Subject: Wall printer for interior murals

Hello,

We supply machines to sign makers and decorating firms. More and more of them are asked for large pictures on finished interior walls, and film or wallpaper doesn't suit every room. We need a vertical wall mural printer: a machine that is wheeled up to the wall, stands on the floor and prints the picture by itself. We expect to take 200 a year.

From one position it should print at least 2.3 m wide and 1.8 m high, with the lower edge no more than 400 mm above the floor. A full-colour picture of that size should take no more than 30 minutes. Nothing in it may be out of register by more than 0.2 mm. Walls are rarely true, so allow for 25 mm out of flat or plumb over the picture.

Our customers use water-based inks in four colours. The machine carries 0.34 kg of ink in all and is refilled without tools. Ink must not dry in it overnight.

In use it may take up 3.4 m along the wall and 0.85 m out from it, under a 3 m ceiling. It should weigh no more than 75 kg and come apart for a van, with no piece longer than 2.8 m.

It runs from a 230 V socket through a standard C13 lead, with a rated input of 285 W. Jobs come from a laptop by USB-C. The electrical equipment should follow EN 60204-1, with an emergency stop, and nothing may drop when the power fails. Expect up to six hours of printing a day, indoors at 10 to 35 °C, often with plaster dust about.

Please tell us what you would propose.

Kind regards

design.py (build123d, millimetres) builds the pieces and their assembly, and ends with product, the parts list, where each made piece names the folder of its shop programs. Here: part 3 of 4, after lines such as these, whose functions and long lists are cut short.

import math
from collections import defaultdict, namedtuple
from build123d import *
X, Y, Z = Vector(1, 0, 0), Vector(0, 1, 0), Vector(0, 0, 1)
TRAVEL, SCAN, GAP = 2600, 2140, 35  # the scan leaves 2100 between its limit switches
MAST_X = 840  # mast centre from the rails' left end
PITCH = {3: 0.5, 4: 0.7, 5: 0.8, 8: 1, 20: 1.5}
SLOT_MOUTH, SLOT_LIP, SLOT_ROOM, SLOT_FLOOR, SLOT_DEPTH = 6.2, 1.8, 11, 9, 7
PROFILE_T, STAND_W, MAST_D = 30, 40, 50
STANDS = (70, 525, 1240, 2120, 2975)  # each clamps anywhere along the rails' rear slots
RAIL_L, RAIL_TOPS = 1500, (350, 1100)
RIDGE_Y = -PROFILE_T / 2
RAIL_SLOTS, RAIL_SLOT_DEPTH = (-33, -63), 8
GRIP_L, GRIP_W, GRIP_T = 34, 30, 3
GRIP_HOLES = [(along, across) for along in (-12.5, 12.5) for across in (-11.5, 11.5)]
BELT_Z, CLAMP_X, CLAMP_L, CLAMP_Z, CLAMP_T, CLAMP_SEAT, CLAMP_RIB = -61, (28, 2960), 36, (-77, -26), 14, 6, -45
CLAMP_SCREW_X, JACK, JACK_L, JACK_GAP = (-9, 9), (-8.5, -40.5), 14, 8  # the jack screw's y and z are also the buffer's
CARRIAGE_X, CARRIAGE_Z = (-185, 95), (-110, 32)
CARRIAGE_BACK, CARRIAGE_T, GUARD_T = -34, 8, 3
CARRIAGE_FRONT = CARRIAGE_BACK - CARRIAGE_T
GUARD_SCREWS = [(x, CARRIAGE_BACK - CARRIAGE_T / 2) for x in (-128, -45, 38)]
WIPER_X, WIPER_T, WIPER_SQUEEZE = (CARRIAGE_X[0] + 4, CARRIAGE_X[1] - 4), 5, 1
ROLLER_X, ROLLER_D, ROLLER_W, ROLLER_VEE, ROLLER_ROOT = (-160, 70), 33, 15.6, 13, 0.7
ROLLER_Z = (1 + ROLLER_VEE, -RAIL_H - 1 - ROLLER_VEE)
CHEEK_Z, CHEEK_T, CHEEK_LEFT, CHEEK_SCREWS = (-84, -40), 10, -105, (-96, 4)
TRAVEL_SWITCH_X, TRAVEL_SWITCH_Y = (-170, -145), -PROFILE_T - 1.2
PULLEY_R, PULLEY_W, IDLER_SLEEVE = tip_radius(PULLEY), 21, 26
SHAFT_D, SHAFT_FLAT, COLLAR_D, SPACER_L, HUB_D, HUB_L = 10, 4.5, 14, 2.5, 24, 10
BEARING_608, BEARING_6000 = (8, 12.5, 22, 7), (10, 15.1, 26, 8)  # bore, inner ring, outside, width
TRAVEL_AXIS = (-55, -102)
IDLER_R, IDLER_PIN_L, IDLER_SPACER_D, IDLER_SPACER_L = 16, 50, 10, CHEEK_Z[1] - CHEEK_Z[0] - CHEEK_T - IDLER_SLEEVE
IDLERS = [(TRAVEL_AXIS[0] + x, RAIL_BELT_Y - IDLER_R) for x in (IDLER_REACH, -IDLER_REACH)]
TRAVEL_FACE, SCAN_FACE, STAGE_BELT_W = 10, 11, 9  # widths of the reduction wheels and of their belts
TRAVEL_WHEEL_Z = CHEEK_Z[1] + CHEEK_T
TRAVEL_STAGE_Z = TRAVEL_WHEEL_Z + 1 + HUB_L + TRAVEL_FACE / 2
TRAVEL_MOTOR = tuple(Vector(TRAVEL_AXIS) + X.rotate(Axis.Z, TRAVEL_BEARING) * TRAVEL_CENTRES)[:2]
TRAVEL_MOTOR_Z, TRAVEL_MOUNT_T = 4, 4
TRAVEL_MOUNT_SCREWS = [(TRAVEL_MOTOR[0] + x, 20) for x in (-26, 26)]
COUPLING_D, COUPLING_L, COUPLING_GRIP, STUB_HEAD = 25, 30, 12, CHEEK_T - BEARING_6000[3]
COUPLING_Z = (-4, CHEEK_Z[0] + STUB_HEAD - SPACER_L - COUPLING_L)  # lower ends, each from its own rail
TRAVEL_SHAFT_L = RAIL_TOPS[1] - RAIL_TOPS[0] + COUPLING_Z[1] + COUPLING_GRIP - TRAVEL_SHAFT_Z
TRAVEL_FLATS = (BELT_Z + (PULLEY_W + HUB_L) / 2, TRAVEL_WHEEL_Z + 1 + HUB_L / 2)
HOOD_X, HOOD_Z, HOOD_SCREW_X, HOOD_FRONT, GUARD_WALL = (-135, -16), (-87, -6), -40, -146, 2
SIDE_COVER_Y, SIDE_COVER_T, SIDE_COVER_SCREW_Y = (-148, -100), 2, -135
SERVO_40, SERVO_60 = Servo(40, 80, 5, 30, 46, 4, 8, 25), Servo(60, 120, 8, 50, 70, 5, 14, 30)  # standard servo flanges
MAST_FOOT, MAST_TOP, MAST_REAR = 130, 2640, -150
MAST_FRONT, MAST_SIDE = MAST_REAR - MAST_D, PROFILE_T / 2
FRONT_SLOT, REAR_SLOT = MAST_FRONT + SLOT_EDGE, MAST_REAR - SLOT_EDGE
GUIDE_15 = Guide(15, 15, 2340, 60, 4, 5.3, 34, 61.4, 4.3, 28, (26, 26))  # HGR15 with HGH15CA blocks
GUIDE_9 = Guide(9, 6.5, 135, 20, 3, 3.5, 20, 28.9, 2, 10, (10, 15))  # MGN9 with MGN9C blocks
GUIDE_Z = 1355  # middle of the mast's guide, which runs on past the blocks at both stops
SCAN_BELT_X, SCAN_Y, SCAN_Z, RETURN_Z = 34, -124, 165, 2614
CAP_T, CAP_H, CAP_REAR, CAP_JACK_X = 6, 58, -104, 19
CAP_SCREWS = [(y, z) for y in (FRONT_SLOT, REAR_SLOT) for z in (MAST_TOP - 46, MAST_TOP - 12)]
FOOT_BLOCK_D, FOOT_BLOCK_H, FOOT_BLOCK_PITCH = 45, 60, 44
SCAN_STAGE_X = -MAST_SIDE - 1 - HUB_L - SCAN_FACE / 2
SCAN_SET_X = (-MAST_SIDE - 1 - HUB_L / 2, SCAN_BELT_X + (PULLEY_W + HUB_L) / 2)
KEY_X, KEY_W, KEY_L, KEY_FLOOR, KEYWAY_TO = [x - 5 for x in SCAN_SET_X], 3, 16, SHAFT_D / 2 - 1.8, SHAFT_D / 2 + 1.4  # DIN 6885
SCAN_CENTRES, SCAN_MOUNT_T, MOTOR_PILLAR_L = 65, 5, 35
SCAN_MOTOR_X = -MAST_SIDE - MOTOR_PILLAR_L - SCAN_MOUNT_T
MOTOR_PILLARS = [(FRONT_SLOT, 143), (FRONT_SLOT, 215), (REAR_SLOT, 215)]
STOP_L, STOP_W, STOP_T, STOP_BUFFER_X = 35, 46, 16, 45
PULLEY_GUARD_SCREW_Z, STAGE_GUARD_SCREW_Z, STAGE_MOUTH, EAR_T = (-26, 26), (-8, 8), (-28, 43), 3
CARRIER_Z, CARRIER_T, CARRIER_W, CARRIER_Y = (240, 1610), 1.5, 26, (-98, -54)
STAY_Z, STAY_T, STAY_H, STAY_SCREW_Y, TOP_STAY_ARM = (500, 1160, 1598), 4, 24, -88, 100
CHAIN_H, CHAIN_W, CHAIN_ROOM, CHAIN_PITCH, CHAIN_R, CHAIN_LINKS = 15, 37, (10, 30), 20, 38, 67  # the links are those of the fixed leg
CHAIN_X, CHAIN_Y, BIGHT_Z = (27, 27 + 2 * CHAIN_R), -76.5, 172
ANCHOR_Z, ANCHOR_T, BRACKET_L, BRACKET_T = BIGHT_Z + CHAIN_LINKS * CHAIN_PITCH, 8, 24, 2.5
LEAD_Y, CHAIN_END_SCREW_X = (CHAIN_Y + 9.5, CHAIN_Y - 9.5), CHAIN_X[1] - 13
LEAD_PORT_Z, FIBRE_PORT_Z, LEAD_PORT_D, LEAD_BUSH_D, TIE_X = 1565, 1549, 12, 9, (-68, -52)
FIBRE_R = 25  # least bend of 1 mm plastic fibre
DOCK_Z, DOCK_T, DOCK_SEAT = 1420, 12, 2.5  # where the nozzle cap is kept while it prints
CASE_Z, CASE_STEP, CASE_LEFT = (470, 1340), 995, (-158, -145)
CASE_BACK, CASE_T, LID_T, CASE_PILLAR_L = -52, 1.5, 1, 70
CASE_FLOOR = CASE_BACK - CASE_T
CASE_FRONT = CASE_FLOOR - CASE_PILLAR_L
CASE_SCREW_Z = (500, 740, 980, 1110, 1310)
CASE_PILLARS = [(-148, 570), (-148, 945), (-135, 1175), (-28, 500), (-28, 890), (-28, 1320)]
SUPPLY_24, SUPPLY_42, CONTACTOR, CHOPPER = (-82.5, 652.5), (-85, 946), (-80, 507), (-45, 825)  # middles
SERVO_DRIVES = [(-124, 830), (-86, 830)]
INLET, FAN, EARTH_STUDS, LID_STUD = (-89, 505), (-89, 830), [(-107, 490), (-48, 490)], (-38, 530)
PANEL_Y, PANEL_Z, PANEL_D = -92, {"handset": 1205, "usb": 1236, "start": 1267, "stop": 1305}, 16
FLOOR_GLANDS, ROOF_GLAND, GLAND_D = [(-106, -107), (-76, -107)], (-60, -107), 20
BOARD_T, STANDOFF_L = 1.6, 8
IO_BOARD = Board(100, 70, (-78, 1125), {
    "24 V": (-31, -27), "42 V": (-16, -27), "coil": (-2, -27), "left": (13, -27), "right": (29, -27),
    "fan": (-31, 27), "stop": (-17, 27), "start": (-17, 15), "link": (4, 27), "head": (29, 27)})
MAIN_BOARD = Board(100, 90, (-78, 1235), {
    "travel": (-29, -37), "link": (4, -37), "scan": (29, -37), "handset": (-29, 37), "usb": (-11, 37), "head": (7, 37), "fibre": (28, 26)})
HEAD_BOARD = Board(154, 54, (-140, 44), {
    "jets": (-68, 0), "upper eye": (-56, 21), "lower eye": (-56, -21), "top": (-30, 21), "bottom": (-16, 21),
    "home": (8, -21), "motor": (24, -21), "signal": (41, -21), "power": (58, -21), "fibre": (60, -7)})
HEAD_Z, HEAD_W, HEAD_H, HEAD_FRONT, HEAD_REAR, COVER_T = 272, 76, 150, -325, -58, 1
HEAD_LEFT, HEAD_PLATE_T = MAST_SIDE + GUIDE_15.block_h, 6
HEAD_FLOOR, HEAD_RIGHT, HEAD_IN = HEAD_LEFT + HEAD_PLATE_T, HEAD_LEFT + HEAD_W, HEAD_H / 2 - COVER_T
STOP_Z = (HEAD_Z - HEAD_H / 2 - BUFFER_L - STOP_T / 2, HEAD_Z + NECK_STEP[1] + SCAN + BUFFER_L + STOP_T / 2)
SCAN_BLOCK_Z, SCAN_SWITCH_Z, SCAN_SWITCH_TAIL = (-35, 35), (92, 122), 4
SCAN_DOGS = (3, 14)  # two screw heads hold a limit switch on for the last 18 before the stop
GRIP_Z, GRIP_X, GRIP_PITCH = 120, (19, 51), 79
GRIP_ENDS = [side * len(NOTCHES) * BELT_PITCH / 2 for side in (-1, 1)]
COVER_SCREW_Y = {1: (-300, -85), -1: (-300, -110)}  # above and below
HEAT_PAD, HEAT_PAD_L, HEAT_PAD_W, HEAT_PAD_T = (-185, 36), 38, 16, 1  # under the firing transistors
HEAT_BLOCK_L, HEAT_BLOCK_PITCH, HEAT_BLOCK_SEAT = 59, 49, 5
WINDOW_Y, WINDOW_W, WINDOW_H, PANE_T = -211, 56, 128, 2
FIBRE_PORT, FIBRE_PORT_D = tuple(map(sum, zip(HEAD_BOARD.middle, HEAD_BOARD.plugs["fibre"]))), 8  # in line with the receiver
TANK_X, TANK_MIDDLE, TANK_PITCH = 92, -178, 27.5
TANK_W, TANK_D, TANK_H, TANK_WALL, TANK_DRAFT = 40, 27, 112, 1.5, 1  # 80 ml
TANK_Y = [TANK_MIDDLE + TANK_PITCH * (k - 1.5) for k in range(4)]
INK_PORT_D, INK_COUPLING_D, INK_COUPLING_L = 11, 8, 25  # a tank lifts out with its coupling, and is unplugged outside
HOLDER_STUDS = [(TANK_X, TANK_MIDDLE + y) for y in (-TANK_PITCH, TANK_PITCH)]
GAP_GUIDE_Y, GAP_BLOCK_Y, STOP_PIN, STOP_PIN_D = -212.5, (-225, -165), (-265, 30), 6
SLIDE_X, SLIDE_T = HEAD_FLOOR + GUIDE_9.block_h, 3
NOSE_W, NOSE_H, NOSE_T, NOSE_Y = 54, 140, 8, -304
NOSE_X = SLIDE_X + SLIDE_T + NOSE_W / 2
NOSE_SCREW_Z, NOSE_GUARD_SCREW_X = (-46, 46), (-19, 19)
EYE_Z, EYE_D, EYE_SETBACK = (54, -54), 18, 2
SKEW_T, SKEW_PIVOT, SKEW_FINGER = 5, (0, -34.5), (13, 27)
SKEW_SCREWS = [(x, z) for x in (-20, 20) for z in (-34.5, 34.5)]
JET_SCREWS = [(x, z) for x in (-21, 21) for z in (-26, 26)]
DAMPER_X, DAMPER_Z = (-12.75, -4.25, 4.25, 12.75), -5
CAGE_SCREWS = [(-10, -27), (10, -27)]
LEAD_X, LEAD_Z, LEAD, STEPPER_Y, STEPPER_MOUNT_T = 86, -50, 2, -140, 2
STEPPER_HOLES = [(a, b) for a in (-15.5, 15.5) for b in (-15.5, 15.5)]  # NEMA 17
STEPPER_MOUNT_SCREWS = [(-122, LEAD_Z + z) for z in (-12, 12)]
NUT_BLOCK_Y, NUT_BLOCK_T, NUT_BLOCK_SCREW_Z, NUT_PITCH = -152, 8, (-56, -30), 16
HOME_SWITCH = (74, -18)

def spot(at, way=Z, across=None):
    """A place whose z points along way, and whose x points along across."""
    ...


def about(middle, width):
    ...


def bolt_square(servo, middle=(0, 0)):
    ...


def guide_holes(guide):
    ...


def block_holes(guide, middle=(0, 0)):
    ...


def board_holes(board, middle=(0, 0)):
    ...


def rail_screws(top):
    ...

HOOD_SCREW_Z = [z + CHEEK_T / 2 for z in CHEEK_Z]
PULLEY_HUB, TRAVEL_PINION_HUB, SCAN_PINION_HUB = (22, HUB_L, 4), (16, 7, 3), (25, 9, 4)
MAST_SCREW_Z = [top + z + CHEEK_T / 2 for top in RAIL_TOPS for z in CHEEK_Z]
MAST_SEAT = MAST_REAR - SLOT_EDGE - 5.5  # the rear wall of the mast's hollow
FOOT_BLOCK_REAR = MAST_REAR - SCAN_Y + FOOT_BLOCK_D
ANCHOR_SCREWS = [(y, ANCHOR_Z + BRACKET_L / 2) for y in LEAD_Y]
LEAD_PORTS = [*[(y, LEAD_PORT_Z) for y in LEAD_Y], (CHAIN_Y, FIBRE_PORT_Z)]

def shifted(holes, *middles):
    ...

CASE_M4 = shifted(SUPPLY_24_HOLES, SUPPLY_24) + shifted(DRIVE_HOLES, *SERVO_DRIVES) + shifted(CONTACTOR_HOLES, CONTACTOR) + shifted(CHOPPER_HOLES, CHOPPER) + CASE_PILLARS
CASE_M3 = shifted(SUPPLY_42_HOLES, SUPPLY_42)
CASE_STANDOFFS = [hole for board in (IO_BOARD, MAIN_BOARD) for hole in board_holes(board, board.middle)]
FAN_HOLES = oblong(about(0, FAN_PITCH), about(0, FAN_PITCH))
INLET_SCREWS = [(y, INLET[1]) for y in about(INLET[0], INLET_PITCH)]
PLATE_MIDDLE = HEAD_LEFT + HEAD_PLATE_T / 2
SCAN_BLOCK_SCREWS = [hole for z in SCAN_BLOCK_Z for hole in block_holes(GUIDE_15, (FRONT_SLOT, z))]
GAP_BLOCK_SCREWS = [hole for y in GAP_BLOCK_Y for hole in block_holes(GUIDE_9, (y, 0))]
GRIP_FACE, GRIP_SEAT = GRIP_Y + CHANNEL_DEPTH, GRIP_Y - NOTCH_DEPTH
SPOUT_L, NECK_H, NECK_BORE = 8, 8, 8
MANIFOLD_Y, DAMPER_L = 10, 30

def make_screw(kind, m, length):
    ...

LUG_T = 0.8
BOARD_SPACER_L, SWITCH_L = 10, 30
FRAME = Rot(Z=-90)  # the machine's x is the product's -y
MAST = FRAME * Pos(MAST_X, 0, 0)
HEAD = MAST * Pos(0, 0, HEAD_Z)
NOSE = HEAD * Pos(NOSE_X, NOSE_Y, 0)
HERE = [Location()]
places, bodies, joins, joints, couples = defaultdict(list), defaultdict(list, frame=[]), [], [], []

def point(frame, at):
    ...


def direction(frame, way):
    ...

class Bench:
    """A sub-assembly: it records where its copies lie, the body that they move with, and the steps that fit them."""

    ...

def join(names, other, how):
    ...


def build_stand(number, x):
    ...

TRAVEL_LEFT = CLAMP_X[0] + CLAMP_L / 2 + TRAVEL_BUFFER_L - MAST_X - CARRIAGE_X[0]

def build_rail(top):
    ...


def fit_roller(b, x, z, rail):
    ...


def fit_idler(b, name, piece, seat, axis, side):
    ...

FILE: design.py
def fit_switch(b, tip, side, nuts):
    """A barrel switch whose lead leaves toward side; nuts are (place, the side that each comes from)."""
    b.push("Limit switch", [tip], side, SWITCH_L)
    for at, way in nuts:
        b.push("Thin nut M8", [at], way)


def build_cheek(frame, z):
    b = Bench(frame, "mast")
    cheek, = b.put("Cheek", [Pos(0, 0, z)])
    b.bearing(6000, (*TRAVEL_AXIS, z + CHEEK_T - BEARING_6000[3]), Z, "travel shaft", None, cheek)
    return b, cheek


def build_drive(frame, name, side):
    """The two cheeks and all between them, stacked toward side on the stub and on the idlers' pins."""
    (x, y), floor, order = TRAVEL_AXIS, CHEEK_Z[0] + CHEEK_T, round(side.Z)
    (b, first), (lid, second) = [build_cheek(frame, z) for z in CHEEK_Z[::order]]
    pins = b.put("Dowel 6x50", [Pos(u, v, (floor + CHEEK_Z[1] - IDLER_PIN_L) / 2) for u, v in IDLERS], side)
    b.put(f"{name.title()} stub", [spot((x, y, 0), Z, -Y)], -side, 100, "travel shaft")
    for piece, z in [("Spacer ring", floor), ("Drive pulley", BELT_Z), ("Spacer ring", CHEEK_Z[1] + STUB_HEAD - SPACER_L)][::order]:
        b.put(piece, [spot((x, y, z), Z, -Y)], side, 90, "travel shaft")
    b.screws("Set", 4, 6, [(x, y - SHAFT_FLAT - 6, TRAVEL_FLATS[0])], -Y, "travel shaft")
    for k, (u, v) in enumerate(IDLERS, 1):
        joint = f"{name} idler {k}"
        for piece in ("Belt idler", "Idler spacer")[::order]:
            if piece == "Idler spacer":
                b.put(piece, [Pos(u, v, floor + IDLER_SLEEVE)], side, 50)
            else:
                idler = fit_idler(b, joint, piece, (u, v, floor), Z, side)
        couples.append({"follows": joint, "drive": "travel", "between": [idler, f"{name.title()} rail belt-1"], "friction": True})
    b.take(f"{name} second cheek", lid, side, 60)
    for cheek in (first, second):
        join(pins, cheek, "press")
    return b


def build_carriage(name, top, rail, side):
    b = Bench(MAST * Pos(0, 0, top), "mast")
    b.put("Carriage plate", HERE)
    for x in ROLLER_X:
        for z in ROLLER_Z:
            fit_roller(b, x, z, rail)
    b.take(f"{name} travel drive", build_drive(b.frame, name, side), -Y)
    b.screws("Button", 5, 20, [(x, CARRIAGE_BACK, z + CHEEK_T / 2) for x in CHEEK_SCREWS for z in CHEEK_Z], Y)
    b.put("Side cover", HERE, X)
    b.screws("Button", 3, 6, [(MAST_SIDE + SIDE_COVER_T, SIDE_COVER_SCREW_Y, z) for z in HOOD_SCREW_Z], X)
    roof = Bench(b.frame, "mast")
    guard, = roof.put("Roller guard", [Pos(0, 0, CARRIAGE_Z[1])])
    join(roof.put("Wiper", [Pos(x, RIDGE_Y, 0) for x in WIPER_X], -Z), guard, "glue")
    b.take(f"{name} guard", roof, Z)
    b.screws("Button", 4, 10, [(x, y, CARRIAGE_Z[1] + GUARD_T) for x, y in GUARD_SCREWS], Z)
    for x in TRAVEL_SWITCH_X if name == "lower" else ():
        fit_switch(b, (x, TRAVEL_SWITCH_Y, RAIL_SLOTS[0]), -Y, [((x, CARRIAGE_FRONT, RAIL_SLOTS[0]), -Y)])
    return b


def fit_coupling(b, z, side, stub):
    coupling, = b.put("Coupling", [Pos(*TRAVEL_AXIS, z)], side, 20, "travel shaft")
    joins.extend([coupling, shaft, "clamp"] for shaft in (stub, "Travel shaft-1"))


def fit_travel_shaft(steps):
    b = Bench(MAST * Pos(0, 0, RAIL_TOPS[1]), "travel shaft", steps)
    b.put("Spacer ring", [Pos(*TRAVEL_AXIS, COUPLING_Z[1] + COUPLING_L)], -Z, 20)
    fit_coupling(b, COUPLING_Z[1], -Z, "Upper stub-1")
    b.put("Travel shaft", [Pos(*TRAVEL_AXIS, RAIL_TOPS[0] - RAIL_TOPS[1])], -Z, TRAVEL_SHAFT_L)


def fit_travel_drive(b):
    x, y = TRAVEL_AXIS
    shaft, rotor = b.spin("travel shaft", (x, y, BELT_Z), Z), b.spin("travel rotor", (*TRAVEL_MOTOR, TRAVEL_MOTOR_Z), Z)
    b.put("Travel wheel", [spot((x, y, TRAVEL_WHEEL_Z), Z, -Y)], Z, 70, shaft)
    b.screws("Set", 4, 6, [(x, y - SHAFT_FLAT - 6, TRAVEL_FLATS[1])], -Y, shaft)
    fit_coupling(b, COUPLING_Z[0], Z, "Lower stub-1")
    motor = Bench(b.frame, "mast")
    motor.put("Travel motor mount", HERE)
    motor.unit({"Travel servo": None, "Travel servo shaft": rotor}, spot((*TRAVEL_MOTOR, TRAVEL_MOTOR_Z), -Z), Z)
    motor.screws("Cap", 4, 10, [(u, v, TRAVEL_MOTOR_Z + SERVO_40.flange) for u, v in bolt_square(SERVO_40, TRAVEL_MOTOR)], Z)
    motor.put("Travel pinion", [Pos(*TRAVEL_MOTOR, TRAVEL_STAGE_Z)], -Z, body=rotor)
    hub = Vector(*TRAVEL_MOTOR, TRAVEL_STAGE_Z + (TRAVEL_FACE + 2 + TRAVEL_PINION_HUB[1]) / 2)
    motor.screws("Set", 3, 4, [hub + X * (SERVO_40.shaft / 2 - 0.5 + 4)], X, rotor)
    b.take("travel motor", motor, -Y, 80)
    b.screws("Cap", 5, 10, [(u, CARRIAGE_FRONT - TRAVEL_MOUNT_T, z) for u, z in TRAVEL_MOUNT_SCREWS], -Y)
    b.put("Travel stage belt", [Pos(0, 0, TRAVEL_STAGE_Z)], in_place="wound")  # endless, and slipped over its wheels
    b.put("Travel hood", HERE, -Y, 120)
    b.screws("Cap", 3, 30, [(HOOD_SCREW_X, HOOD_FRONT, z) for z in HOOD_SCREW_Z], -Y)


def fit_mast_guide(b):
    side = lambda y, z, out=0: (MAST_SIDE + out, y, z)
    dogs = [HEAD_Z + SCAN_SWITCH_Z[0] + z for z in SCAN_DOGS], [HEAD_Z + SCAN_SWITCH_Z[1] + SCAN - z for z in SCAN_DOGS]
    b.put("Mast", [Pos(0, MAST_REAR - MAST_D / 2, MAST_FOOT)])
    for heights, end in zip(dogs, (-Z, Z)):
        b.slot_nuts([side(REAR_SLOT, z) for z in heights], X, end, 300)
    b.put("Nut strip", [spot(side(FRONT_SLOT, GUIDE_Z, -SLOT_LIP), X, Z)], Z, MAST_TOP)
    b.slot_nuts([side(y, STOP_Z[0]) for y in (FRONT_SLOT, REAR_SLOT)], X, -Z, 80)
    b.slot_nuts([side(y, STOP_Z[1]) for y in (FRONT_SLOT, REAR_SLOT)] + [side(y, z) for y, z in CAP_SCREWS], X, Z, 90)
    b.slot_nuts([(-MAST_SIDE, REAR_SLOT, z) for z in CASE_SCREW_Z], -X, -Z, CASE_Z[1])
    b.slot_nuts([(-MAST_SIDE, y, z) for y, z in MOTOR_PILLARS], -X, -Z, 100)
    b.slot_nuts([(0, MAST_REAR, z) for z in (*STAY_Z, DOCK_Z)], Y, -Z, CARRIER_Z[1])
    b.slot_nuts([(0, MAST_REAR, z) for z in about(SCAN_Z, FOOT_BLOCK_PITCH)], Y, -Z, 80)
    b.screws("Cap", 5, 8, [side(REAR_SLOT, z, 8 - SLOT_DEPTH) for heights in dogs for z in heights], X)
    b.put("Scan guide", [spot(side(FRONT_SLOT, GUIDE_Z), X, Z)], X)
    b.screws("Cap", 4, 16, [side(FRONT_SLOT, GUIDE_Z + z, GUIDE_15.h - GUIDE_15.sink) for z in guide_holes(GUIDE_15)], X)
    b.put("Scan block", [spot(side(FRONT_SLOT, HEAD_Z + z), X, Z) for z in SCAN_BLOCK_Z], -Z, 220, "head")
    for z, inward in zip(STOP_Z, (Z, -Z)):
        middle = Vector(0, MAST_REAR - MAST_D / 2, z)
        b.put("Scan stop", [spot(middle, inward)], X)
        b.screws("Cap", 5, 40, [side(y, z, STOP_L) for y in (FRONT_SLOT, REAR_SLOT)], X)
        b.push("Scan buffer", [middle + X * STOP_BUFFER_X + inward * STOP_T / 2], inward)
    b.put("Mast cap", [Pos(0, 0, MAST_TOP)], X)
    b.screws("Button", 5, 12, [side(y, z, CAP_T) for y, z in CAP_SCREWS], X)
    b.screws("Set", 4, 20, [(CAP_JACK_X, MAST_REAR - MAST_D / 2, MAST_TOP - CAP_H - 20)], -Z)  # jacks the cap up
    dock, = b.push("Cap dock", [(0, MAST_REAR, DOCK_Z)], Y)
    b.screws("Cap", 5, 8, [(0, MAST_REAR + DOCK_SEAT, DOCK_Z)], Y)
    join(b.push("Nozzle cap", [(0, MAST_REAR + DOCK_T, DOCK_Z)], Y), dock, "press")


def fit_scan_pulleys(b):
    axis = lambda x: (x, SCAN_Y, SCAN_Z)
    shaft = b.spin("scan shaft", axis(0), X)
    foot = Bench(b.frame, "mast")
    journal, = foot.put("Scan shaft", [spot(axis(0), X)], body=shaft)
    foot.bearing(6000, axis(MAST_SIDE), -X, shaft, None, journal, on_shaft=True)
    foot.put("Bearing block", [Pos(axis(0))], -X, 70)
    foot.bearing(6000, axis(BEARING_6000[3] - MAST_SIDE), -X, shaft, None, journal, on_shaft=True)
    foot.put("Key", [spot(Vector(axis(x)) + Y * KEY_FLOOR, Y) for x in KEY_X], Y, 20, shaft)
    foot.push("Scan wheel", [axis(-MAST_SIDE)], -X, 30, shaft)
    pulley, = foot.push("Scan pulley", [axis(SCAN_BELT_X)], X, 40, shaft)
    foot.screws("Set", 4, 5, [Vector(axis(x)) + Y * (KEY_FLOOR + KEY_W + 5) for x in SCAN_SET_X], Y, shaft)
    b.take("scan shaft", foot, Y)
    b.screws("Cap", 5, 50, [(0, MAST_REAR + FOOT_BLOCK_D, z) for z in about(SCAN_Z, FOOT_BLOCK_PITCH)], Y)
    idler = fit_idler(b, "return idler", "Idler", (MAST_SIDE + CAP_T, SCAN_Y, RETURN_Z), X, X)
    b.screws("Button", 8, 45, [(MAST_SIDE + CAP_T + IDLER_SLEEVE, SCAN_Y, RETURN_Z)], X)
    b.push("Lock nut M8", [(MAST_SIDE, SCAN_Y, RETURN_Z)], -X)
    couples.append({"follows": "return idler", "drive": shaft, "between": [idler, pulley], "belt": "Scan belt-1"})

def fit_scan_motor(b):
    axis = lambda x: Vector(x, SCAN_Y + SCAN_CENTRES, SCAN_Z)
    rotor = b.spin("scan rotor", axis(SCAN_MOTOR_X), X)
    motor = Bench(b.frame, "mast")
    motor.put("Scan motor plate", [Pos(SCAN_MOTOR_X, 0, SCAN_Z)])
    motor.unit({"Scan servo": None, "Scan servo shaft": rotor}, spot(axis(SCAN_MOTOR_X), X), -X)
    motor.screws("Cap", 5, 14, [axis(SCAN_MOTOR_X - SERVO_60.flange) + (0, y, z) for y, z in bolt_square(SERVO_60)], -X)
    motor.put("Scan pinion", [spot(axis(SCAN_STAGE_X), -X)], X, body=rotor)
    hub = axis(SCAN_STAGE_X - (SCAN_FACE + 2 + SCAN_PINION_HUB[1]) / 2)
    motor.screws("Set", 4, 6, [hub + Y * (SERVO_60.shaft / 2 - 0.5 + 6)], Y, rotor)
    motor.screws("Set", 4, 5, [hub - Z * (SERVO_60.shaft / 2 + 5)], -Z, rotor)  # a quarter turn from the flat
    b.push("Motor pillar", [(-MAST_SIDE, y, z) for y, z in MOTOR_PILLARS], -X)
    b.put("Front guard", HERE, -X)
    b.take("scan motor", motor, -X)
    b.screws("Cap", 5, 45, [(SCAN_MOTOR_X, y, z) for y, z in MOTOR_PILLARS], -X)
    b.put("Scan stage belt", [spot((SCAN_STAGE_X, SCAN_Y, SCAN_Z), X)], in_place="wound")  # endless, and slipped over its wheels
    b.put("Stage guard", [Pos(0, SCAN_Y, SCAN_Z)], Y, 130)
    b.screws("Button", 3, 8, [(0, SCAN_Y + FOOT_BLOCK_REAR + EAR_T, SCAN_Z + z) for z in STAGE_GUARD_SCREW_Z], Y)
    b.put("Pulley guard", [Pos(0, SCAN_Y, SCAN_Z)], X, 110)
    b.screws("Button", 3, 8, [(MAST_SIDE + EAR_T, SCAN_Y, SCAN_Z + z) for z in PULLEY_GUARD_SCREW_Z], X)


def build_nose():
    b, slide = Bench(NOSE, "nose"), Bench(HEAD, "nose")
    slide.steps = b.steps
    b.put("Nose plate", HERE)
    skew = Bench(NOSE, "nose")
    plate, = skew.put("Skew plate", HERE)
    join(skew.push("Dowel 3x10", [(x, -SKEW_T, z) for x, z in (SKEW_PIVOT, SKEW_FINGER)], Y), plate, "press")
    b.put("Wall sensor", [spot((0, EYE_SETBACK, z), -Y) for z in EYE_Z], Y)
    b.push("Sensor nut", [(0, 0, z) for z in EYE_Z], -Y, 30)
    b.push("Sensor nut", [(0, NOSE_T, z) for z in EYE_Z], Y, 40)
    b.take("skew plate", skew, -Y)
    b.screws("Set", 3, 12, [(SKEW_FINGER[0] + 1.5 + 12, NOSE_T / 2, SKEW_FINGER[1])], X)
    b.screws("Cap", 3, 10, [(x, -SKEW_T, z) for x, z in SKEW_SCREWS], -Y)
    jets, = b.put("Print head", HERE, -Y)
    b.screws("Cap", 3, 8, [(x, -SKEW_T - 4, z) for x, z in JET_SCREWS], -Y)
    join(b.put("Damper", [Pos(x, MANIFOLD_Y, DAMPER_Z) for x in DAMPER_X], Y), jets, "press")
    b.put("Damper holder", HERE, Y, 50)
    b.screws("Cap", 3, 10, [(x, NOSE_T + 4, z) for x, z in CAGE_SCREWS], Y)
    slide.put("Slide plate", [Pos(SLIDE_X, 0, 0)], -X)
    slide.screws("Cap", 3, 10, [(SLIDE_X, NOSE_Y + NOSE_T / 2, z) for z in NOSE_SCREW_Z], -X)
    slide.put("Nut block", [Pos(0, NUT_BLOCK_Y, 0)], X)
    slide.screws("Cap", 3, 10, [(SLIDE_X, NUT_BLOCK_Y - NUT_BLOCK_T / 2, z) for z in NUT_BLOCK_SCREW_Z], -X)
    slide.screws("Button", 3, 6, [(HOME_SWITCH[0], NUT_BLOCK_Y, HOME_SWITCH[1])], Y)  # trips the home switch
    b.put("Nozzle guard", HERE, -Y, 50)
    for side in (1, -1):
        b.screws("Button", 3, 6, [(x, NOSE_T / 2, side * (NOSE_H / 2 + COVER_T)) for x in NOSE_GUARD_SCREW_X], Z * side)
    return b


def fit_grip(b, at, side, along, length):
    place = spot(at, side, along)
    b.put("Belt grip", [place], side)
    b.screws("Cap", 3, length, [(place * Pos(x, y, GRIP_T)).position for x, y in GRIP_HOLES], side)


def fit_head(steps):
    b = Bench(HEAD, "head", steps)
    floor = lambda y, z, up=0: (HEAD_FLOOR + up, y, z)
    plate, = b.put("Head plate", HERE, X)
    b.screws("Button", 4, 10, [floor(y, z) for y, z in SCAN_BLOCK_SCREWS], X)
    for z in SCAN_SWITCH_Z:
        fit_switch(b, floor(REAR_SLOT, z, SCAN_SWITCH_TAIL - SWITCH_L), X, [(floor(REAR_SLOT, z), X)])
    b.put("Belt anchor", [Pos(0, 0, GRIP_Z)], Y)
    b.screws("Cap", 3, 20, [(PLATE_MIDDLE, GRIP_SEAT, z) for z in about(GRIP_Z, GRIP_PITCH)], Y)
    b.put("Scan belt", [spot((SCAN_BELT_X, SCAN_Y, SCAN_Z - HEAD_Z), X)], body="mast", in_place="wound")  # its two ends move with the head
    for end in GRIP_ENDS:
        fit_grip(b, (SCAN_BELT_X, GRIP_FACE, GRIP_Z + end), Y, Z, 10)
    # the gap slide
    b.put("Gap guide", [spot(floor(GAP_GUIDE_Y, 0), X)], X)
    b.screws("Cap", 3, 8, [floor(GAP_GUIDE_Y + y, 0, GUIDE_9.h - GUIDE_9.sink) for y in guide_holes(GUIDE_9)], X)
    b.put("Gap block", [spot(floor(y, 0), X) for y in GAP_BLOCK_Y], -Y, 190, "nose")
    b.put("Stepper mount", [Pos(0, STEPPER_Y, 0)], X)
    b.screws("Button", 4, 8, [floor(y, z, STEPPER_MOUNT_T) for y, z in STEPPER_MOUNT_SCREWS], X)
    home = lambda y: (HOME_SWITCH[0], y, HOME_SWITCH[1])
    fit_switch(b, home(NUT_BLOCK_Y + 3), Y, [(home(STEPPER_Y), Y), (home(STEPPER_Y - STEPPER_MOUNT_T), -Y)])
    axis = lambda y: spot((LEAD_X, y, LEAD_Z), -Y)
    screw = b.spin("gap screw", (LEAD_X, STEPPER_Y, LEAD_Z), Y)
    b.step(b.lay("Stepper", [axis(STEPPER_Y)]) + b.lay("Lead screw", [axis(STEPPER_Y)], screw) + b.lay("Lead nut", [axis(NUT_BLOCK_Y)], "nose"), Y, 170)
    b.screws("Button", 3, 6, [(x, STEPPER_Y - STEPPER_MOUNT_T, z) for x, z in shifted(STEPPER_HOLES, (LEAD_X, LEAD_Z))], -Y)
    b.take("nose", build_nose(), -Y, 190)
    b.screws("Button", 3, 6, [(SLIDE_X + SLIDE_T, y, z) for y, z in GAP_BLOCK_SCREWS], X, "nose")
    join(b.push("Dowel 6x20", [(HEAD_LEFT, *STOP_PIN)], X, 40), plate, "press")
    b.screws("Cap", 3, 12, [(LEAD_X, NUT_BLOCK_Y - NUT_BLOCK_T, z) for z in about(LEAD_Z, NUT_PITCH)], -Y, "nose")
    # the chain's anchor, and the board
    anchor, = b.put("Moving anchor", [Pos(0, 0, -HEAD_IN)], X)
    join(b.push("Lead bush", [(CHAIN_X[1], y, ANCHOR_T - HEAD_IN) for y in LEAD_Y], Z), anchor, "press")
    b.screws("Button", 4, 12, [(HEAD_LEFT, y, ANCHOR_T / 2 - HEAD_IN) for y in LEAD_Y], -X)
    corners = board_holes(HEAD_BOARD, HEAD_BOARD.middle)
    b.push("Board spacer", [floor(y, z) for y, z in corners], X)
    sink, = b.push("Heat block", [floor(*HEAT_PAD)], X)  # on thermal paste
    b.screws("Cap", 3, 10, [floor(y, HEAT_PAD[1], HEAT_BLOCK_SEAT) for y in about(HEAT_PAD[0], HEAT_BLOCK_PITCH)], X)
    join(b.push("Heat pad", [floor(*HEAT_PAD, BOARD_SPACER_L - HEAT_PAD_T)], X), sink, "glue")
    b.push("Head board", [floor(*HEAD_BOARD.middle, BOARD_SPACER_L)], X, 70)
    b.screws("Button", 3, 6, [floor(y, z, BOARD_SPACER_L + BOARD_T) for y, z in corners], X)


INKS = {"Yellow": "#e8b818", "Magenta": "#b8305e", "Cyan": "#4a78b0", "Black": "#4c5568"}


def fit_head_cover(steps):
    b, shell, top = Bench(HEAD, "head", steps), Bench(HEAD, "head"), HEAD_H / 2
    cover, = shell.put("Head cover", HERE)
    join(shell.push("Head window", [(HEAD_RIGHT - COVER_T, WINDOW_Y, 0)], -X, HEAD_W), cover, "glue")
    shell.push("Fibre grommet", [(HEAD_RIGHT - COVER_T, *FIBRE_PORT)], X)
    shell.push("Ink grommet", [(TANK_X, y, HEAD_IN) for y in TANK_Y], Z)  # they keep a spill out of the head
    rack = Bench(HEAD, "head")
    holder, = rack.put("Tank holder", [Pos(TANK_X, TANK_MIDDLE, top)])
    join(rack.put("Stud M3x8", [spot((x, y, top + COVER_T), -Z) for x, y in HOLDER_STUDS], Z, 70), holder, "press")
    shell.take("tank holder", rack, Z)
    shell.push("Nut M3", [(x, y, HEAD_IN) for x, y in HOLDER_STUDS], -Z)
    b.take("head cover", shell, X, HEAD_W + 10)
    for side, ys in COVER_SCREW_Y.items():
        b.screws("Button", 3, 6, [(PLATE_MIDDLE, y, side * top) for y in ys], Z * side)
    for ink, y in zip(INKS, TANK_Y):
        pot, base = Bench(HEAD, "head"), Vector(TANK_X, y, top + COVER_T)
        tank, = pot.put(f"{ink} tank", [Pos(base)])
        lid, = pot.push(f"{ink} tank lid", [base + Z * TANK_H], Z)
        plug, = pot.push("Tank plug", [base + Z * (TANK_H + NECK_H)], Z)
        coupling, = pot.put("Ink coupling", [Pos(base)], -Z)
        joins.extend([[lid, tank, "weld"], [plug, lid, "press"], [coupling, tank, "press"], [tank, holder, "rests"]])
        b.take(f"{ink.lower()} ink", pot, Z, 80)


def fit_carrier_guide(b):
    b.put("Guide stay", [Pos(0, 0, z) for z in STAY_Z[:-1]], Y)
    stay, = b.put("Top stay", [Pos(0, 0, STAY_Z[-1])], Y)
    b.push("Washer M5", [(0, MAST_REAR + STAY_T, z) for z in STAY_Z], Y)
    b.screws("Button", 5, 10, [(0, MAST_REAR + STAY_T + 1, z) for z in STAY_Z], Y)
    join(b.put("Cable tie", [Pos(0, 0, STAY_Z[-1])], in_place="tied"), stay, "tie")
    guide = Bench(MAST, "mast")
    guide.put("Carrier guide", HERE)
    guide.push("Lead grommet", [(MAST_SIDE, y, z) for y, z in LEAD_PORTS], X)
    b.take("carrier guide", guide, Y, 60)
    b.screws("Button", 4, 6, [(MAST_SIDE + CARRIER_T, STAY_SCREW_Y, z) for z in STAY_Z], X)
    b.put("Fixed anchor", HERE, X)
    b.step(b.lay("Cable chain", HERE) + b.lay("Chain end", HERE, "head"), in_place="threaded")
    b.screws("Button", 3, 10, [(CHAIN_X[0] - CHAIN_H / 2 + BRACKET_T, y, z) for y, z in ANCHOR_SCREWS], X)
    b.push("Nut M3", [(MAST_SIDE, y, z) for y, z in ANCHOR_SCREWS], -X)
    b.screws("Button", 3, 8, [(CHAIN_END_SCREW_X, y, HEAD_Z - HEAD_IN - BRACKET_T) for y in LEAD_Y], -Z, "head")


def fit_earth(b, sheet, points, inward, t):
    join(b.put("Earth stud", [spot(at, inward) for at in points], -inward), sheet, "press")
    b.push("Earth lug", [Vector(at) + inward * t for at in points], inward)
    b.push("Nut M4", [Vector(at) + inward * (t + LUG_T) for at in points], inward)


def build_lid():
    b = Bench(MAST, "mast")
    lid, = b.put("Case lid", HERE)
    fit_earth(b, lid, [(LID_STUD[0], CASE_FRONT - LID_T, LID_STUD[1])], Y, LID_T)
    return b


def build_case():
    b, (wide, narrow) = Bench(MAST, "mast"), CASE_LEFT
    on = lambda y, *points: [(x, y, z) for x, z in points]
    case, = b.put("Case", HERE)
    join(b.put("Standoff", [spot(at, -Y) for at in on(CASE_BACK, *CASE_STANDOFFS)], Y), case, "press")
    join(b.push("Clinch nut M3", [(wide + CASE_T, y, z) for y, z in INLET_SCREWS], X), case, "press")
    fit_earth(b, case, on(CASE_BACK, *EARTH_STUDS), -Y, CASE_T)
    for piece, board in (("IO board", IO_BOARD), ("Main board", MAIN_BOARD)):
        b.push(piece, on(CASE_BACK - STANDOFF_L, board.middle), -Y, 120)
    b.screws("Button", 3, 6, on(CASE_BACK - STANDOFF_L - BOARD_T, *CASE_STANDOFFS), -Y)
    b.push("Mains inlet", [(wide, *INLET)], -X, 50)
    b.screws("Cap", 3, 8, [(wide - 3, y, z) for y, z in INLET_SCREWS], -X)
    b.put("Fan", [spot((wide + CASE_T, *FAN), X)], -Y, 60)
    b.screws("Cap", 3, 8, [(wide, y, z) for y, z in shifted(FAN_HOLES, FAN)], -X)
    b.push("Handset socket", [(narrow, PANEL_Y, PANEL_Z["handset"])], -X)
    b.push("USB socket", [(narrow, PANEL_Y, PANEL_Z["usb"])], -X)
    for name, stroke in (("start", 2), ("stop", 3)):  # the stop button is twisted to let go
        button, at = f"{name} button", (narrow, PANEL_Y, PANEL_Z[name])
        b.joint(button, "slide", "mast", button, at, X, range=[0, stroke])
        b.unit({f"{name.title()} switch": None, button.capitalize(): button}, spot(at, -X), -X)
    b.push("Panel nut", [(narrow + CASE_T, PANEL_Y, z) for z in PANEL_Z.values()], X, 40)
    for piece, middles in (("Supply 24 V", [SUPPLY_24]), ("Supply 42 V", [SUPPLY_42]), ("Servo drive", SERVO_DRIVES),
                           ("Contactor", [CONTACTOR]), ("Brake chopper", [CHOPPER]), ("Case pillar", CASE_PILLARS)):
        b.push(piece, on(CASE_FLOOR, *middles), -Y, 120)
    b.screws("Button", 4, 6, on(CASE_BACK, *CASE_M4), Y)
    b.screws("Button", 3, 6, on(CASE_BACK, *CASE_M3), Y)
    for middles, z, inward in zip((FLOOR_GLANDS, [ROOF_GLAND]), CASE_Z, (Z, -Z)):
        b.push("Gland", [Vector(x, y, z) + inward * CASE_T for x, y in middles], inward)
        b.push("Gland nut", [(x, y, z) for x, y in middles], -inward)
    return b


def build_mast(rails):
    b = Bench(MAST, "mast")
    fit_mast_guide(b)
    fit_scan_pulleys(b)
    fit_head(b.steps)
    fit_carrier_guide(b)
    fit_head_cover(b.steps)
    lower, upper = [build_carriage(*given) for given in zip(("lower", "upper"), RAIL_TOPS, rails, (Z, -Z))]
    seats = [(0, MAST_SEAT, z) for z in MAST_SCREW_Z]
    b.take("upper carriage", upper, -X, 150)
    b.push("Cap screw M5x30", seats[2:], -Y, MAST_D + 20)
    b.take("case", build_case(), -Y, 160)
    b.push("Washer M5", [(-MAST_SIDE - CASE_T, REAR_SLOT, z) for z in CASE_SCREW_Z], -X)
    b.screws("Button", 5, 8, [(-MAST_SIDE - CASE_T - 1, REAR_SLOT, z) for z in CASE_SCREW_Z], -X)
    fit_travel_shaft(b.steps)
    fit_travel_drive(lower)
    b.take("lower carriage", lower, path=b.moves(-Z * 15, -X * 180))
    b.push("Cap screw M5x30", seats[:2], -Y, MAST_D + 20)
    fit_scan_motor(b)
    b.take("case lid", build_lid(), path=b.moves(-Y * 25, -X * 160))
    b.screws("Button", 4, 8, [(x, CASE_FRONT - LID_T, z) for x, z in CASE_PILLARS], -Y)
    return b


def fit_rail_belt(steps, name, top):
    b, face, slot = Bench(FRAME * Pos(0, 0, top), "frame", steps), -PROFILE_T, RAIL_SLOTS[0]
    jack = CLAMP_X[1] + CLAMP_L / 2 + JACK_GAP + JACK_L / 2
    for x, inward, more in zip(CLAMP_X, (X, -X), ([], [jack])):
        screws = [x + u for u in CLAMP_SCREW_X] + more
        b.slot_nuts([(u, face, slot) for u in screws], -Y, -inward, 70)
        b.put("Belt clamp", [Pos(x, face, 0)], -Y)
        for u in more:
            b.put("Tension block", [Pos(u, face, 0)], -Y)
            b.put("Nut M4", [spot((x + CLAMP_L / 2, face + JACK[0], JACK[1]), X)], -Y)  # locks the jack screw
            b.screws("Cap", 4, 35, [(u + JACK_L / 2, face + JACK[0], JACK[1])], X)
        b.screws("Cap", 5, 20, [(u, face - CLAMP_T, slot) for u in screws], -Y)
        b.push("Travel buffer", [Vector(x, face + JACK[0], JACK[1]) + inward * CLAMP_L / 2], inward)
    b.step(b.lay(f"{name} rail belt", HERE) + b.lay(f"{name} belt loop", [Pos(MAST_X, 0, BELT_Z)], "mast"), in_place="threaded")
    for x in CLAMP_X:
        fit_grip(b, (x, face - CLAMP_SEAT, BELT_Z), -Y, X, 8)


def build_printer():
    b, rails = Bench(FRAME, "frame"), []
    b.joint("travel", "slide", "frame", "mast", (MAST_X, RIDGE_Y, RAIL_TOPS[0]), X, range=[TRAVEL_LEFT, TRAVEL_LEFT + TRAVEL])
    b.joint("scan", "slide", "mast", "head", (MAST_X + MAST_SIDE + GUIDE_15.h, FRONT_SLOT, HEAD_Z), Z, range=[0, SCAN])
    b.joint("gap", "slide", "head", "nose", (MAST_X + HEAD_FLOOR + GUIDE_9.h, GAP_GUIDE_Y, HEAD_Z), -Y, range=[0, GAP])
    for number, x in enumerate(STANDS, 1):
        b.take(f"stand {number}", build_stand(number, x), Y if number > 1 else None)
    for name, top in zip(("Lower", "Upper"), RAIL_TOPS):
        run, first = build_rail(top)
        rails.append(first)
        b.take(f"{name.lower()} rail", run, -Y)
        b.screws("Cap", 5, 30, [(stand + x, PROFILE_T - SLOT_DEPTH, z) for stand in STANDS for x, z in rail_screws(top)], Y)
    b.take("mast", build_mast(rails), X, 2 * RAIL_L - MAST_X - CARRIAGE_X[0] + 20)
    for name, top in zip(("Lower", "Upper"), RAIL_TOPS):
        fit_rail_belt(b.steps, name, top)
    return b.steps


# ---------------------------------------------------------------- cables and ink tubes

def lead(d, colour, frame, **runs):
    """A cable along corners, which are listed by the body that holds them; each is rounded to over three diameters, or to its fourth number."""
    corners = [(body, Vector(*at[:3])) for body, run in runs.items() for at in run]
    radii = [at[3] if len(at) > 3 else 3.1 * d for run in runs.values() for at in run]
    ways = [(b - a).normalized() for (_, a), (_, b) in zip(corners, corners[1:])]
    marks = [(*corners[0], ways[0])]
    for (body, at), radius, before, after in zip(corners[1:], radii[1:], ways, ways[1:]):
        back = radius * math.tan(math.radians(before.get_angle(after)) / 2)
        marks += [(body, p, way) for p, way in ((at - before * back, before), (at + after * back, after))[back < 0.01:] if (p - marks[-1][1]).length > 0.01]
    marks.append((*corners[-1], ways[-1]))
    return {"d": d, "finish": f"{colour} plastic", "through": [[body, point(frame, at), direction(frame, way)] for body, at, way in marks]}


PLUG_H = 8  # a plug's top above its board


def case_plug(board, name, y=CASE_BACK - STANDOFF_L - BOARD_T - PLUG_H):
    return board.middle[0] + board.plugs[name][0], y, board.middle[1] + board.plugs[name][1]


def into(board, name, y):
    """The last two corners of a lead that reaches a board in the case along the plane y."""
    return [case_plug(board, name, y), case_plug(board, name)]


def into_head(name, x):
    (y, z), (u, v) = HEAD_BOARD.middle, HEAD_BOARD.plugs[name]
    return [(x, y + u, z + v), (HEAD_FLOOR + BOARD_SPACER_L + BOARD_T + PLUG_H, y + u, z + v)]


def lane(x, y, *heights):
    return [(x, y, z) for z in heights]


def case_cables():
    wire = lambda d, colour, *corners: lead(d, colour, MAST, mast=corners)
    strip, relay, (under, over) = CASE_FLOOR - 20, CASE_FLOOR - 30, about(SERVO_DRIVES[0][1], 100)
    lug = lambda stud, *ys: [(stud[0], y, stud[1] + 8) for y in ys]
    low, high, inlet, panel = 552, 912, CASE_LEFT[0] + 40, CASE_LEFT[1]
    return [
        wire(5, "grey", (inlet, -96, 518), *lane(-97, -96, 518, low), (-97, strip, low)),  # mains to the 24 V supply
        wire(5, "grey", (-105, strip, low), *lane(-105, -93, low, high), (-105, strip, high)),  # mains on to the 42 V supply
        wire(2.5, "green", (inlet, -82, 498), *lug(EARTH_STUDS[0], -82, CASE_FLOOR - LUG_T)),  # earth
        wire(2.5, "green", *lug(EARTH_STUDS[1], CASE_FLOOR - LUG_T, -90), *[(x, y, 600) for x, y in ((-44, -90), (-30, -104))], *lug(LID_STUD, -106, CASE_FRONT + LUG_T)),  # the lid's earth
        wire(4, "red", (-86, strip, low), *lane(-86, -103, low, 518), (-86, relay, 518)),  # 24 V to the contactor
        wire(4, "red", (-91, relay, 496), *lane(-91, -111, 496, under)),  # contactor to the scan drive
        wire(4, "black", (-70, strip, low), *lane(-70, -92, low, 700), *lane(-95, -92, 755, under)),  # and back
        *[wire(4, colour, *lane(-94, y, over, 896), *lane(-120, y, 896, over)) for colour, y in (("red", -62), ("black", -70))],  # on to the travel drive
        *[wire(3, colour, *lane(-78, y, over, 896), *lane(CHOPPER[0], y, 896, CHOPPER[1] + 40)) for colour, y in (("red", -62), ("black", -68))],  # and to the chopper
        wire(3, "red", (-122, strip, low), *lane(-122, -90, low, 690), *lane(-105, -99, 760, 940), *lane(-112, -99, 980, 1078), *into(IO_BOARD, "24 V", -99)),
        wire(3, "orange", (-118, strip, high), *lane(-118, -90, high, 1076), *into(IO_BOARD, "42 V", -90)),
        wire(3.5, "blue", (-70, relay, 518), *lane(-64, -117, 518, 600), *lane(-105, -117, 760, 1076), *into(IO_BOARD, "coil", -117)),
        wire(2.5, "black", (CASE_LEFT[0] + 7, FAN[0], FAN[1] + 20), (CASE_LEFT[0] + 7, FAN[0], 885), *lane(-138, -84, 920, 1120), *into(IO_BOARD, "fan", -84)),
        wire(3, "yellow", (panel + 35, PANEL_Y, PANEL_Z["stop"]), (-95, PANEL_Y, PANEL_Z["stop"]), (-95, -112, 1260), *into(IO_BOARD, "stop", -112)),
        wire(3, "grey", (panel + 20, PANEL_Y, PANEL_Z["start"]), (-112, PANEL_Y, PANEL_Z["start"]), (-112, -118, 1240), *into(IO_BOARD, "start", -118)),
        wire(4, "grey", *into(IO_BOARD, "link", -88)[::-1], *into(MAIN_BOARD, "link", -88)),
        wire(4, "grey", *lane(-126, -106, over, 1150), *into(MAIN_BOARD, "travel", -106)),
        wire(4, "grey", *lane(-84, -107, over, 900), *lane(-119, -107, 990, 1150), *into(MAIN_BOARD, "scan", -107)),
        wire(3, "black", (panel + 16, PANEL_Y, PANEL_Z["handset"]), (-107, PANEL_Y, PANEL_Z["handset"]), *into(MAIN_BOARD, "handset", -84)),
        wire(3, "black", (panel + 16, PANEL_Y, PANEL_Z["usb"]), (-89, PANEL_Y, PANEL_Z["usb"]), *into(MAIN_BOARD, "usb", PANEL_Y))]


def motor_cables():
    wire = lambda d, colour, *corners: lead(d, colour, MAST, mast=corners)
    under = SERVO_DRIVES[0][1] - 50
    (x, y), top = TRAVEL_MOTOR, RAIL_TOPS[0] + TRAVEL_MOTOR_Z + SERVO_40.length
    socket = y - SERVO_40.side / 2 - 8
    end, axis, roof = SCAN_MOTOR_X - SERVO_60.length, SCAN_Y + SCAN_CENTRES, SCAN_Z + SERVO_60.side / 2 + 4
    switch_y, switch_z = TRAVEL_SWITCH_Y - SWITCH_L, RAIL_TOPS[0] + RAIL_SLOTS[0]
    return [
        wire(5, "black", *lane(-120, -109, under, 740), *lane(-109, -109, 660, 455), (x - 3, -118, 432), (x - 3, -118, top - 34), (x - 3, socket, top - 34)),  # travel motor
        wire(4, "grey", *lane(-114, -110, under, 740), *lane(-103.5, -110, 660, 455), (x + 6, -115, 440), (x + 6, -115, top - 10), (x + 6, socket, top - 10)),  # its encoder
        wire(8, "black", *lane(-78, -108.2, under, 440), *lane(-100, -157, 370, 250), (end + 34, -125, roof), (end + 34, axis - 8, roof)),  # scan motor and brake
        wire(4, "grey", *lane(-76, -101, under, 740), *lane(-72.3, -104.8, 700, 432), *lane(-109, -156, 362, 255), (end + 10, -125, roof), (end + 10, axis - 8, roof)),  # its encoder
        *[wire(2.5, "black", (at, switch_y, switch_z), (at, -100, switch_z), (at, -100, 420), *lane(u, -103.5, 455, 720), *lane(-105, v, 765, 1076), *into(IO_BOARD, name, v))
          for name, at, u, v in zip(("left", "right"), TRAVEL_SWITCH_X, (-108, -104), (-103, -112))]]


def carrier_cables():
    (fixed, moving), (x, y) = CHAIN_X, ROOF_GLAND
    raised = lambda corners: [(u, v, z + HEAD_Z) for u, v, z in corners]
    bight = lambda v, r: [(fixed + CHAIN_R + side * r, v, BIGHT_Z - r, r) for side in (-1, 1)]
    leads = []
    for board, name, d, u, v in zip((IO_BOARD, MAIN_BOARD), ("power", "signal"), (5, 4), (3, -3), LEAD_Y):
        rise = [*lane(x + u, y - 1.5, 1315, 1370), *lane(x + u, MAST_REAR + STAY_T + d / 2, 1540, STAY_Z[-1] + 41 + 2 * u), (-15, v, LEAD_PORT_Z), (fixed, v, LEAD_PORT_Z)]
        leads.append(lead(d, "black", MAST, mast=[*into(board, "head", y - 1.5)[::-1], *rise, *bight(v, CHAIN_R)],
                          head=raised([*lane(moving, v, -HEAD_IN - 10, -30), *into_head(name, moving)])))
    # the fibre lies along the chain's outer crossbars, leaves the open end bracket, and loops round to its socket
    easy = lambda *corners: [(*at, FIBRE_R) for at in corners]
    r, top, (port_y, port_z), loop = CHAIN_R + 3, FIBRE_PORT_Z + 6.5, FIBRE_PORT, HEAD_RIGHT + 60
    fibre = lead(3, "orange", MAST,
                 mast=[*easy(*into(MAIN_BOARD, "fibre", y + 4)[::-1], *lane(x, y + 4, 1315, 1420), *lane(-45, CHAIN_Y, 1490, top), (fixed - 3, CHAIN_Y, top)), *bight(CHAIN_Y, r)],
                 head=[*easy((moving + 3, CHAIN_Y, BIGHT_Z + FIBRE_R + 0.5)), (loop, CHAIN_Y, BIGHT_Z + FIBRE_R + 0.5, 45), (loop, port_y, HEAD_Z + port_z, 45), *raised(into_head("fibre", 88))])
    leg = [lead(9.5, "black", MAST, mast=[(moving, v, BIGHT_Z - 2)], head=[(moving, v, BIGHT_Z + 4)]) for v in (*LEAD_Y, CHAIN_Y)]
    return [*leads, fibre, *leg]


def head_cables():
    wire = lambda d, colour, *corners: lead(d, colour, HEAD, head=corners)
    nose = lambda x, y, z: (NOSE_X + x, NOSE_Y + y, z)
    nipple, spout, switch = MANIFOLD_Y + DAMPER_L + 6, HEAD_H / 2 + COVER_T - INK_COUPLING_L, NUT_BLOCK_Y + 3 + SWITCH_L
    return [
        wire(3, "black", (LEAD_X + 6, STEPPER_Y + 30, LEAD_Z + 26), (LEAD_X + 6, STEPPER_Y + 30, -8), *into_head("motor", LEAD_X + 6)),
        wire(2.5, "black", (HOME_SWITCH[0], switch, HOME_SWITCH[1]), (HOME_SWITCH[0], switch + 12, HOME_SWITCH[1]), (80, switch + 12, 2), *into_head("home", 80)),
        *[wire(2.5, "black", (HEAD_FLOOR + SCAN_SWITCH_TAIL, REAR_SLOT, z), *lane(x, REAR_SLOT, z, HEAD_IN - 2), into_head(name, x)[1]) for name, z, x in zip(("bottom", "top"), SCAN_SWITCH_Z, (63, 66))],
        # what goes to the nose has a loop of slack for the whole gap stroke
        *[lead(3, "black", HEAD, nose=[nose(0, EYE_SETBACK + y, z) for y in (40, 46)], head=[*slack, *into_head(name, 82)])
          for name, z, slack in zip(("upper eye", "lower eye"), EYE_Z, ([(112, -238, 66), (112, -150, 66), (82, -150, 66)], [(110, -240, -40), (110, -172, -20), (108, -172, 14)]))],
        lead(0.3, "white", HEAD, nose=[nose(0, MANIFOLD_Y + 4, 15.5), (*nose(0, 36, 15.5), 8)],
             head=[(108, -250, 30, 8), (108, -178, 44, 8), (78, -178, 44, 8), *into_head("jets", 78)]),  # flat cable
        *[lead(3, colour, HEAD, nose=[nose(x, nipple, DAMPER_Z), nose(x, nipple + 4, DAMPER_Z)], head=[(NOSE_X + x, y + 52, 0), *lane(TANK_X, y, 30, spout)])
          for colour, x, y in zip(INKS.values(), DAMPER_X, TANK_Y)]]


def copies(piece, shape):
    return [place * shape for place in places[piece]]


def screw_copies(kind, m, length):
    return copies(f"{kind} screw M{m}x{length}", make_screw(kind, m, length))


# ---------------------------------------------------------------- the pieces

def made(folder, material, finish):
    return {"folder": folder, "material": material, "finish": finish}


def bought(name, material, finish, grams, *threads):
    return {"bought": name, "material": material, "finish": finish, "grams": grams, **({"threads": list(threads)} if threads else {})}


def thread(d, start, end, male=False, pitch=None):
    return {"male": male, "d": d, "pitch": pitch or PITCH[d], "from": list(start), "to": list(end)}


def tapped(d, holes, start, end):
    return [thread(d, (x, y, start), (x, y, end)) for x, y in holes]


def hub_thread(width, bore, hub, way=X):
    d, length, screw = hub
    middle = Z * ((width + length) / 2)
    return thread(screw, middle + way * (d / 2), middle + way * (bore / 2))


PROFILE, PLATE, SHEET, BAR = "aluminium 6063-T6", "aluminium 6061-T6", "steel DC01", "free-cutting steel 11SMnPb30"
STEEL, SHAFTING = "mild steel S235", "steel C45"
BRIGHT, SLATE, GREY, ZINC, BLACK = "aluminium", "#48525e paint", "#b4b8ba paint", "zinc steel", "black plastic"
CASTER = "swivel castor, 50 mm polyurethane wheel, 50 kg"  # the narrow-plate kind that is sold for slot profiles
SCAN_GUIDE, GAP_GUIDE = "linear guide HGR15 x 2340 with two HGH15CA blocks", "linear guide MGN9 x 135 with two MGN9C blocks"
TRAVEL_SERVO = "brushless servo motor 24 V 100 W, 0.32 N m, high-inertia rotor of 0.07 kg cm2, 40 mm flange, 2500-line encoder"
SCAN_SERVO = "brushless servo motor 24 V 200 W, 0.64 N m, 60 mm flange, 2500-line encoder, spring-applied brake"
STEPPER = "NEMA 17 stepper motor 1 A 0.28 N m with Tr8x2 lead screw and anti-backlash nut"
IDLER, BELT_IDLER = "toothed idler HTD 5M, 20 teeth, bore 8, on sealed ball bearings", "smooth flanged idler 32 x 21, bore 6, on sealed ball bearings"
STOP, START = "latching emergency stop switch 16 mm, NC, 24 V 3 A", "push-button switch 16 mm, NO, 24 V 3 A"
RAIL_BELTS = {"Lower": "open timing belt HTD 5M x 15, aramid cord, 3.25 m", "Upper": "open timing belt HTD 5M x 15, aramid cord, 3.4 m"}
CHAIN = "energy chain 10 x 30, R38, pitch 20, 73 links, with end brackets and tie combs"

PIECES = {
    "Foot": made("foot", PROFILE, BRIGHT),
    "Upright": made("upright", PROFILE, BRIGHT),
    "Brace": made("brace", PROFILE, BRIGHT),
    "Foot cap": made("foot_cap", "TPE", "black rubber"),
    "Rail": made("rail", PROFILE, BRIGHT),
    "Rail joiner": made("rail_joiner", STEEL, ZINC),
    "Belt clamp": made("belt_clamp", PLATE, BRIGHT),
    "Tension block": made("tension_block", PLATE, BRIGHT),
    "Carriage plate": made("carriage_plate", PLATE, SLATE),
    "Roller guard": made("roller_guard", PLATE, SLATE),
    "Wiper": made("wiper", "felt", "dark grey felt"),
    "Roller": made("roller", "acetal (POM)", BLACK),
    "Bush": made("bush", BAR, ZINC),
    "Eccentric bush": made("eccentric_bush", BAR, ZINC),
    "Cheek": made("cheek", PLATE, SLATE),
    "Travel shaft": made("travel_shaft", SHAFTING, "blackened steel"),
    "Lower stub": made("lower_stub", SHAFTING, "blackened steel"),
    "Upper stub": made("upper_stub", SHAFTING, "blackened steel"),
    "Travel hood": made("travel_hood", "PA12", "grey plastic"),
    "Side cover": made("side_cover", STEEL, SLATE),
    "Spacer ring": made("spacer_ring", PLATE, BRIGHT),
    "Idler spacer": made("idler_spacer", PLATE, BRIGHT),
    "Travel motor mount": made("travel_motor_mount", STEEL, SLATE),
    "Mast": made("mast", PROFILE, BRIGHT),
    "Nut strip": made("nut_strip", STEEL, "steel"),
    "Mast cap": made("mast_cap", PLATE, SLATE),
    "Bearing block": made("bearing_block", PLATE, SLATE),
    "Scan shaft": made("scan_shaft", SHAFTING, "blackened steel"),
    "Scan wheel": made("scan_wheel", PLATE, BRIGHT),
    "Scan motor plate": made("scan_motor_plate", STEEL, SLATE),
    "Motor pillar": made("motor_pillar", PLATE, BRIGHT),
    "Pulley guard": made("pulley_guard", "PA12", BLACK),
    "Stage guard": made("stage_guard", "PA12", BLACK),
    "Front guard": made("front_guard", "PA12", BLACK),
    "Scan stop": made("scan_stop", PLATE, BRIGHT),
    "Guide stay": made("guide_stay", STEEL, ZINC),
    "Top stay": made("top_stay", STEEL, ZINC),
    "Carrier guide": made("carrier_guide", "aluminium 5052-H32", BRIGHT),
    "Fixed anchor": made("fixed_anchor", PLATE, BRIGHT),
    "Moving anchor": made("moving_anchor", PLATE, BRIGHT),
    "Cap dock": made("cap_dock", "PA12", BLACK),
    "Case": made("case", SHEET, SLATE),
    "Case lid": made("case_lid", SHEET, SLATE),
    "IO board": made("io_board", "FR4", "green plastic"),
    "Main board": made("main_board", "FR4", "green plastic"),
    "Head board": made("head_board", "FR4", "green plastic"),
    "Head plate": made("head_plate", PLATE, BRIGHT),
    "Heat block": made("heat_block", PLATE, BRIGHT),
    "Belt anchor": made("belt_anchor", PLATE, BRIGHT),
    "Belt grip": made("belt_grip", STEEL, ZINC),
    "Head cover": made("head_cover", SHEET, GREY),
    "Head window": made("head_window", "acrylic", "#74777c plastic"),
    "Tank holder": made("tank_holder", SHEET, "#bdbba4 paint"),
    **{f"{ink} tank": made("tank", "PP", f"{colour} plastic") for ink, colour in INKS.items()},
    **{f"{ink} tank lid": made("tank_lid", "PP", f"{colour} plastic") for ink, colour in INKS.items()},
    "Slide plate": made("slide_plate", PLATE, BRIGHT),
    "Nose plate": made("nose_plate", PLATE, BRIGHT),
    "Skew plate": made("skew_plate", PLATE, BRIGHT),
    "Nozzle guard": made("nozzle_guard", "stainless steel 304", "stainless steel"),
    "Damper holder": made("damper_holder", "PA12", BLACK),
    "Nut block": made("nut_block", PLATE, BRIGHT),
    "Stepper mount": made("stepper_mount", SHEET, ZINC),
    "Corner bracket": bought("die-cast corner bracket 60 x 60 x 40, slot 6", "aluminium A380", BRIGHT, 80),
    "Caster plate": bought(CASTER, "steel", "#7a6a30 paint", 80),
    "Caster fork": bought(CASTER, "steel", "black paint", 110),
    "Caster wheel": bought(CASTER, "PA6", "#cf8a2c plastic", 45),
    "Caster pedal": bought(CASTER, "steel", ZINC, 20),
    "Lower rail belt": bought(RAIL_BELTS["Lower"], "TPU", "black rubber", 150),
    "Upper rail belt": bought(RAIL_BELTS["Upper"], "TPU", "black rubber", 157),
    **{f"{name} belt loop": bought(belt, "TPU", "black rubber", 6) for name, belt in RAIL_BELTS.items()},
    "Travel stage belt": bought("timing belt HTD 291-3M x 9", "rubber CR", "black rubber", 6),
    "Scan stage belt": bought("timing belt HTD 300-5M x 9", "rubber CR", "black rubber", 8),
    "Scan belt": bought("open timing belt HTD 5M x 15, steel cord, 5 m", "TPU", "black rubber", 280),

    "Drive pulley": bought("timing pulley HTD 5M, 16 teeth, bore 10", "aluminium", BRIGHT, 28, hub_thread(PULLEY_W, SHAFT_D, PULLEY_HUB)),
    "Travel wheel": bought("timing pulley HTD 3M, 80 teeth, bore 10", "aluminium", BRIGHT, 125, thread(4, (HUB_D / 2, 0, 1 + HUB_L / 2), (SHAFT_D / 2, 0, 1 + HUB_L / 2))),
    "Key": bought("parallel key DIN 6885 A 3 x 3 x 16", "steel", "steel", 1),
    "Scan pulley": bought("timing pulley HTD 5M, 20 teeth, bore 10 with keyway", "aluminium", BRIGHT, 42, hub_thread(PULLEY_W, SHAFT_D, PULLEY_HUB)),
    "Travel pinion": bought("timing pulley HTD 3M, 16 teeth, bore 8", "aluminium", BRIGHT, 6, hub_thread(TRAVEL_FACE + 2, SERVO_40.shaft, TRAVEL_PINION_HUB)),
    "Scan pinion": bought("timing pulley HTD 5M, 16 teeth, bore 14, with two set screws at 90 degrees", "aluminium", BRIGHT, 18,
                          *[hub_thread(SCAN_FACE + 2, SERVO_60.shaft, SCAN_PINION_HUB, way) for way in (X, Y)]),
    "Belt idler sleeve": bought(BELT_IDLER, "steel", "steel", 7),
    "Belt idler": bought(BELT_IDLER, "aluminium", BRIGHT, 42),
    "Idler sleeve": bought(IDLER, "steel", "steel", 20),
    "Idler": bought(IDLER, "aluminium", BRIGHT, 38),
    "Travel servo": bought(TRAVEL_SERVO, "aluminium", "black paint", 480),
    "Travel servo shaft": bought(TRAVEL_SERVO, "steel", "steel", 14),
    "Scan servo": bought(SCAN_SERVO, "aluminium", "black paint", 1350),
    "Scan servo shaft": bought(SCAN_SERVO, "steel", "steel", 48),
    "Stepper": bought(STEPPER, "steel", "black paint", 220, *tapped(3, STEPPER_HOLES, 0, -5)),
    "Lead screw": bought(STEPPER, "stainless steel 304", "stainless steel", 30),
    "Lead nut": bought(STEPPER, "brass", "brass", 15, *tapped(3, [(0, y) for y in about(0, NUT_PITCH)], 0, -4)),
    "Scan guide": bought(SCAN_GUIDE, "steel", "steel", 3390),
    "Scan block": bought(SCAN_GUIDE, "steel", "steel", 180, *tapped(4, block_holes(GUIDE_15), GUIDE_15.block_h, GUIDE_15.block_h - 5)),
    "Gap guide": bought(GAP_GUIDE, "steel", "steel", 51),
    "Gap block": bought(GAP_GUIDE, "steel", "steel", 16, *tapped(3, block_holes(GUIDE_9), GUIDE_9.block_h, GUIDE_9.block_h - 4)),
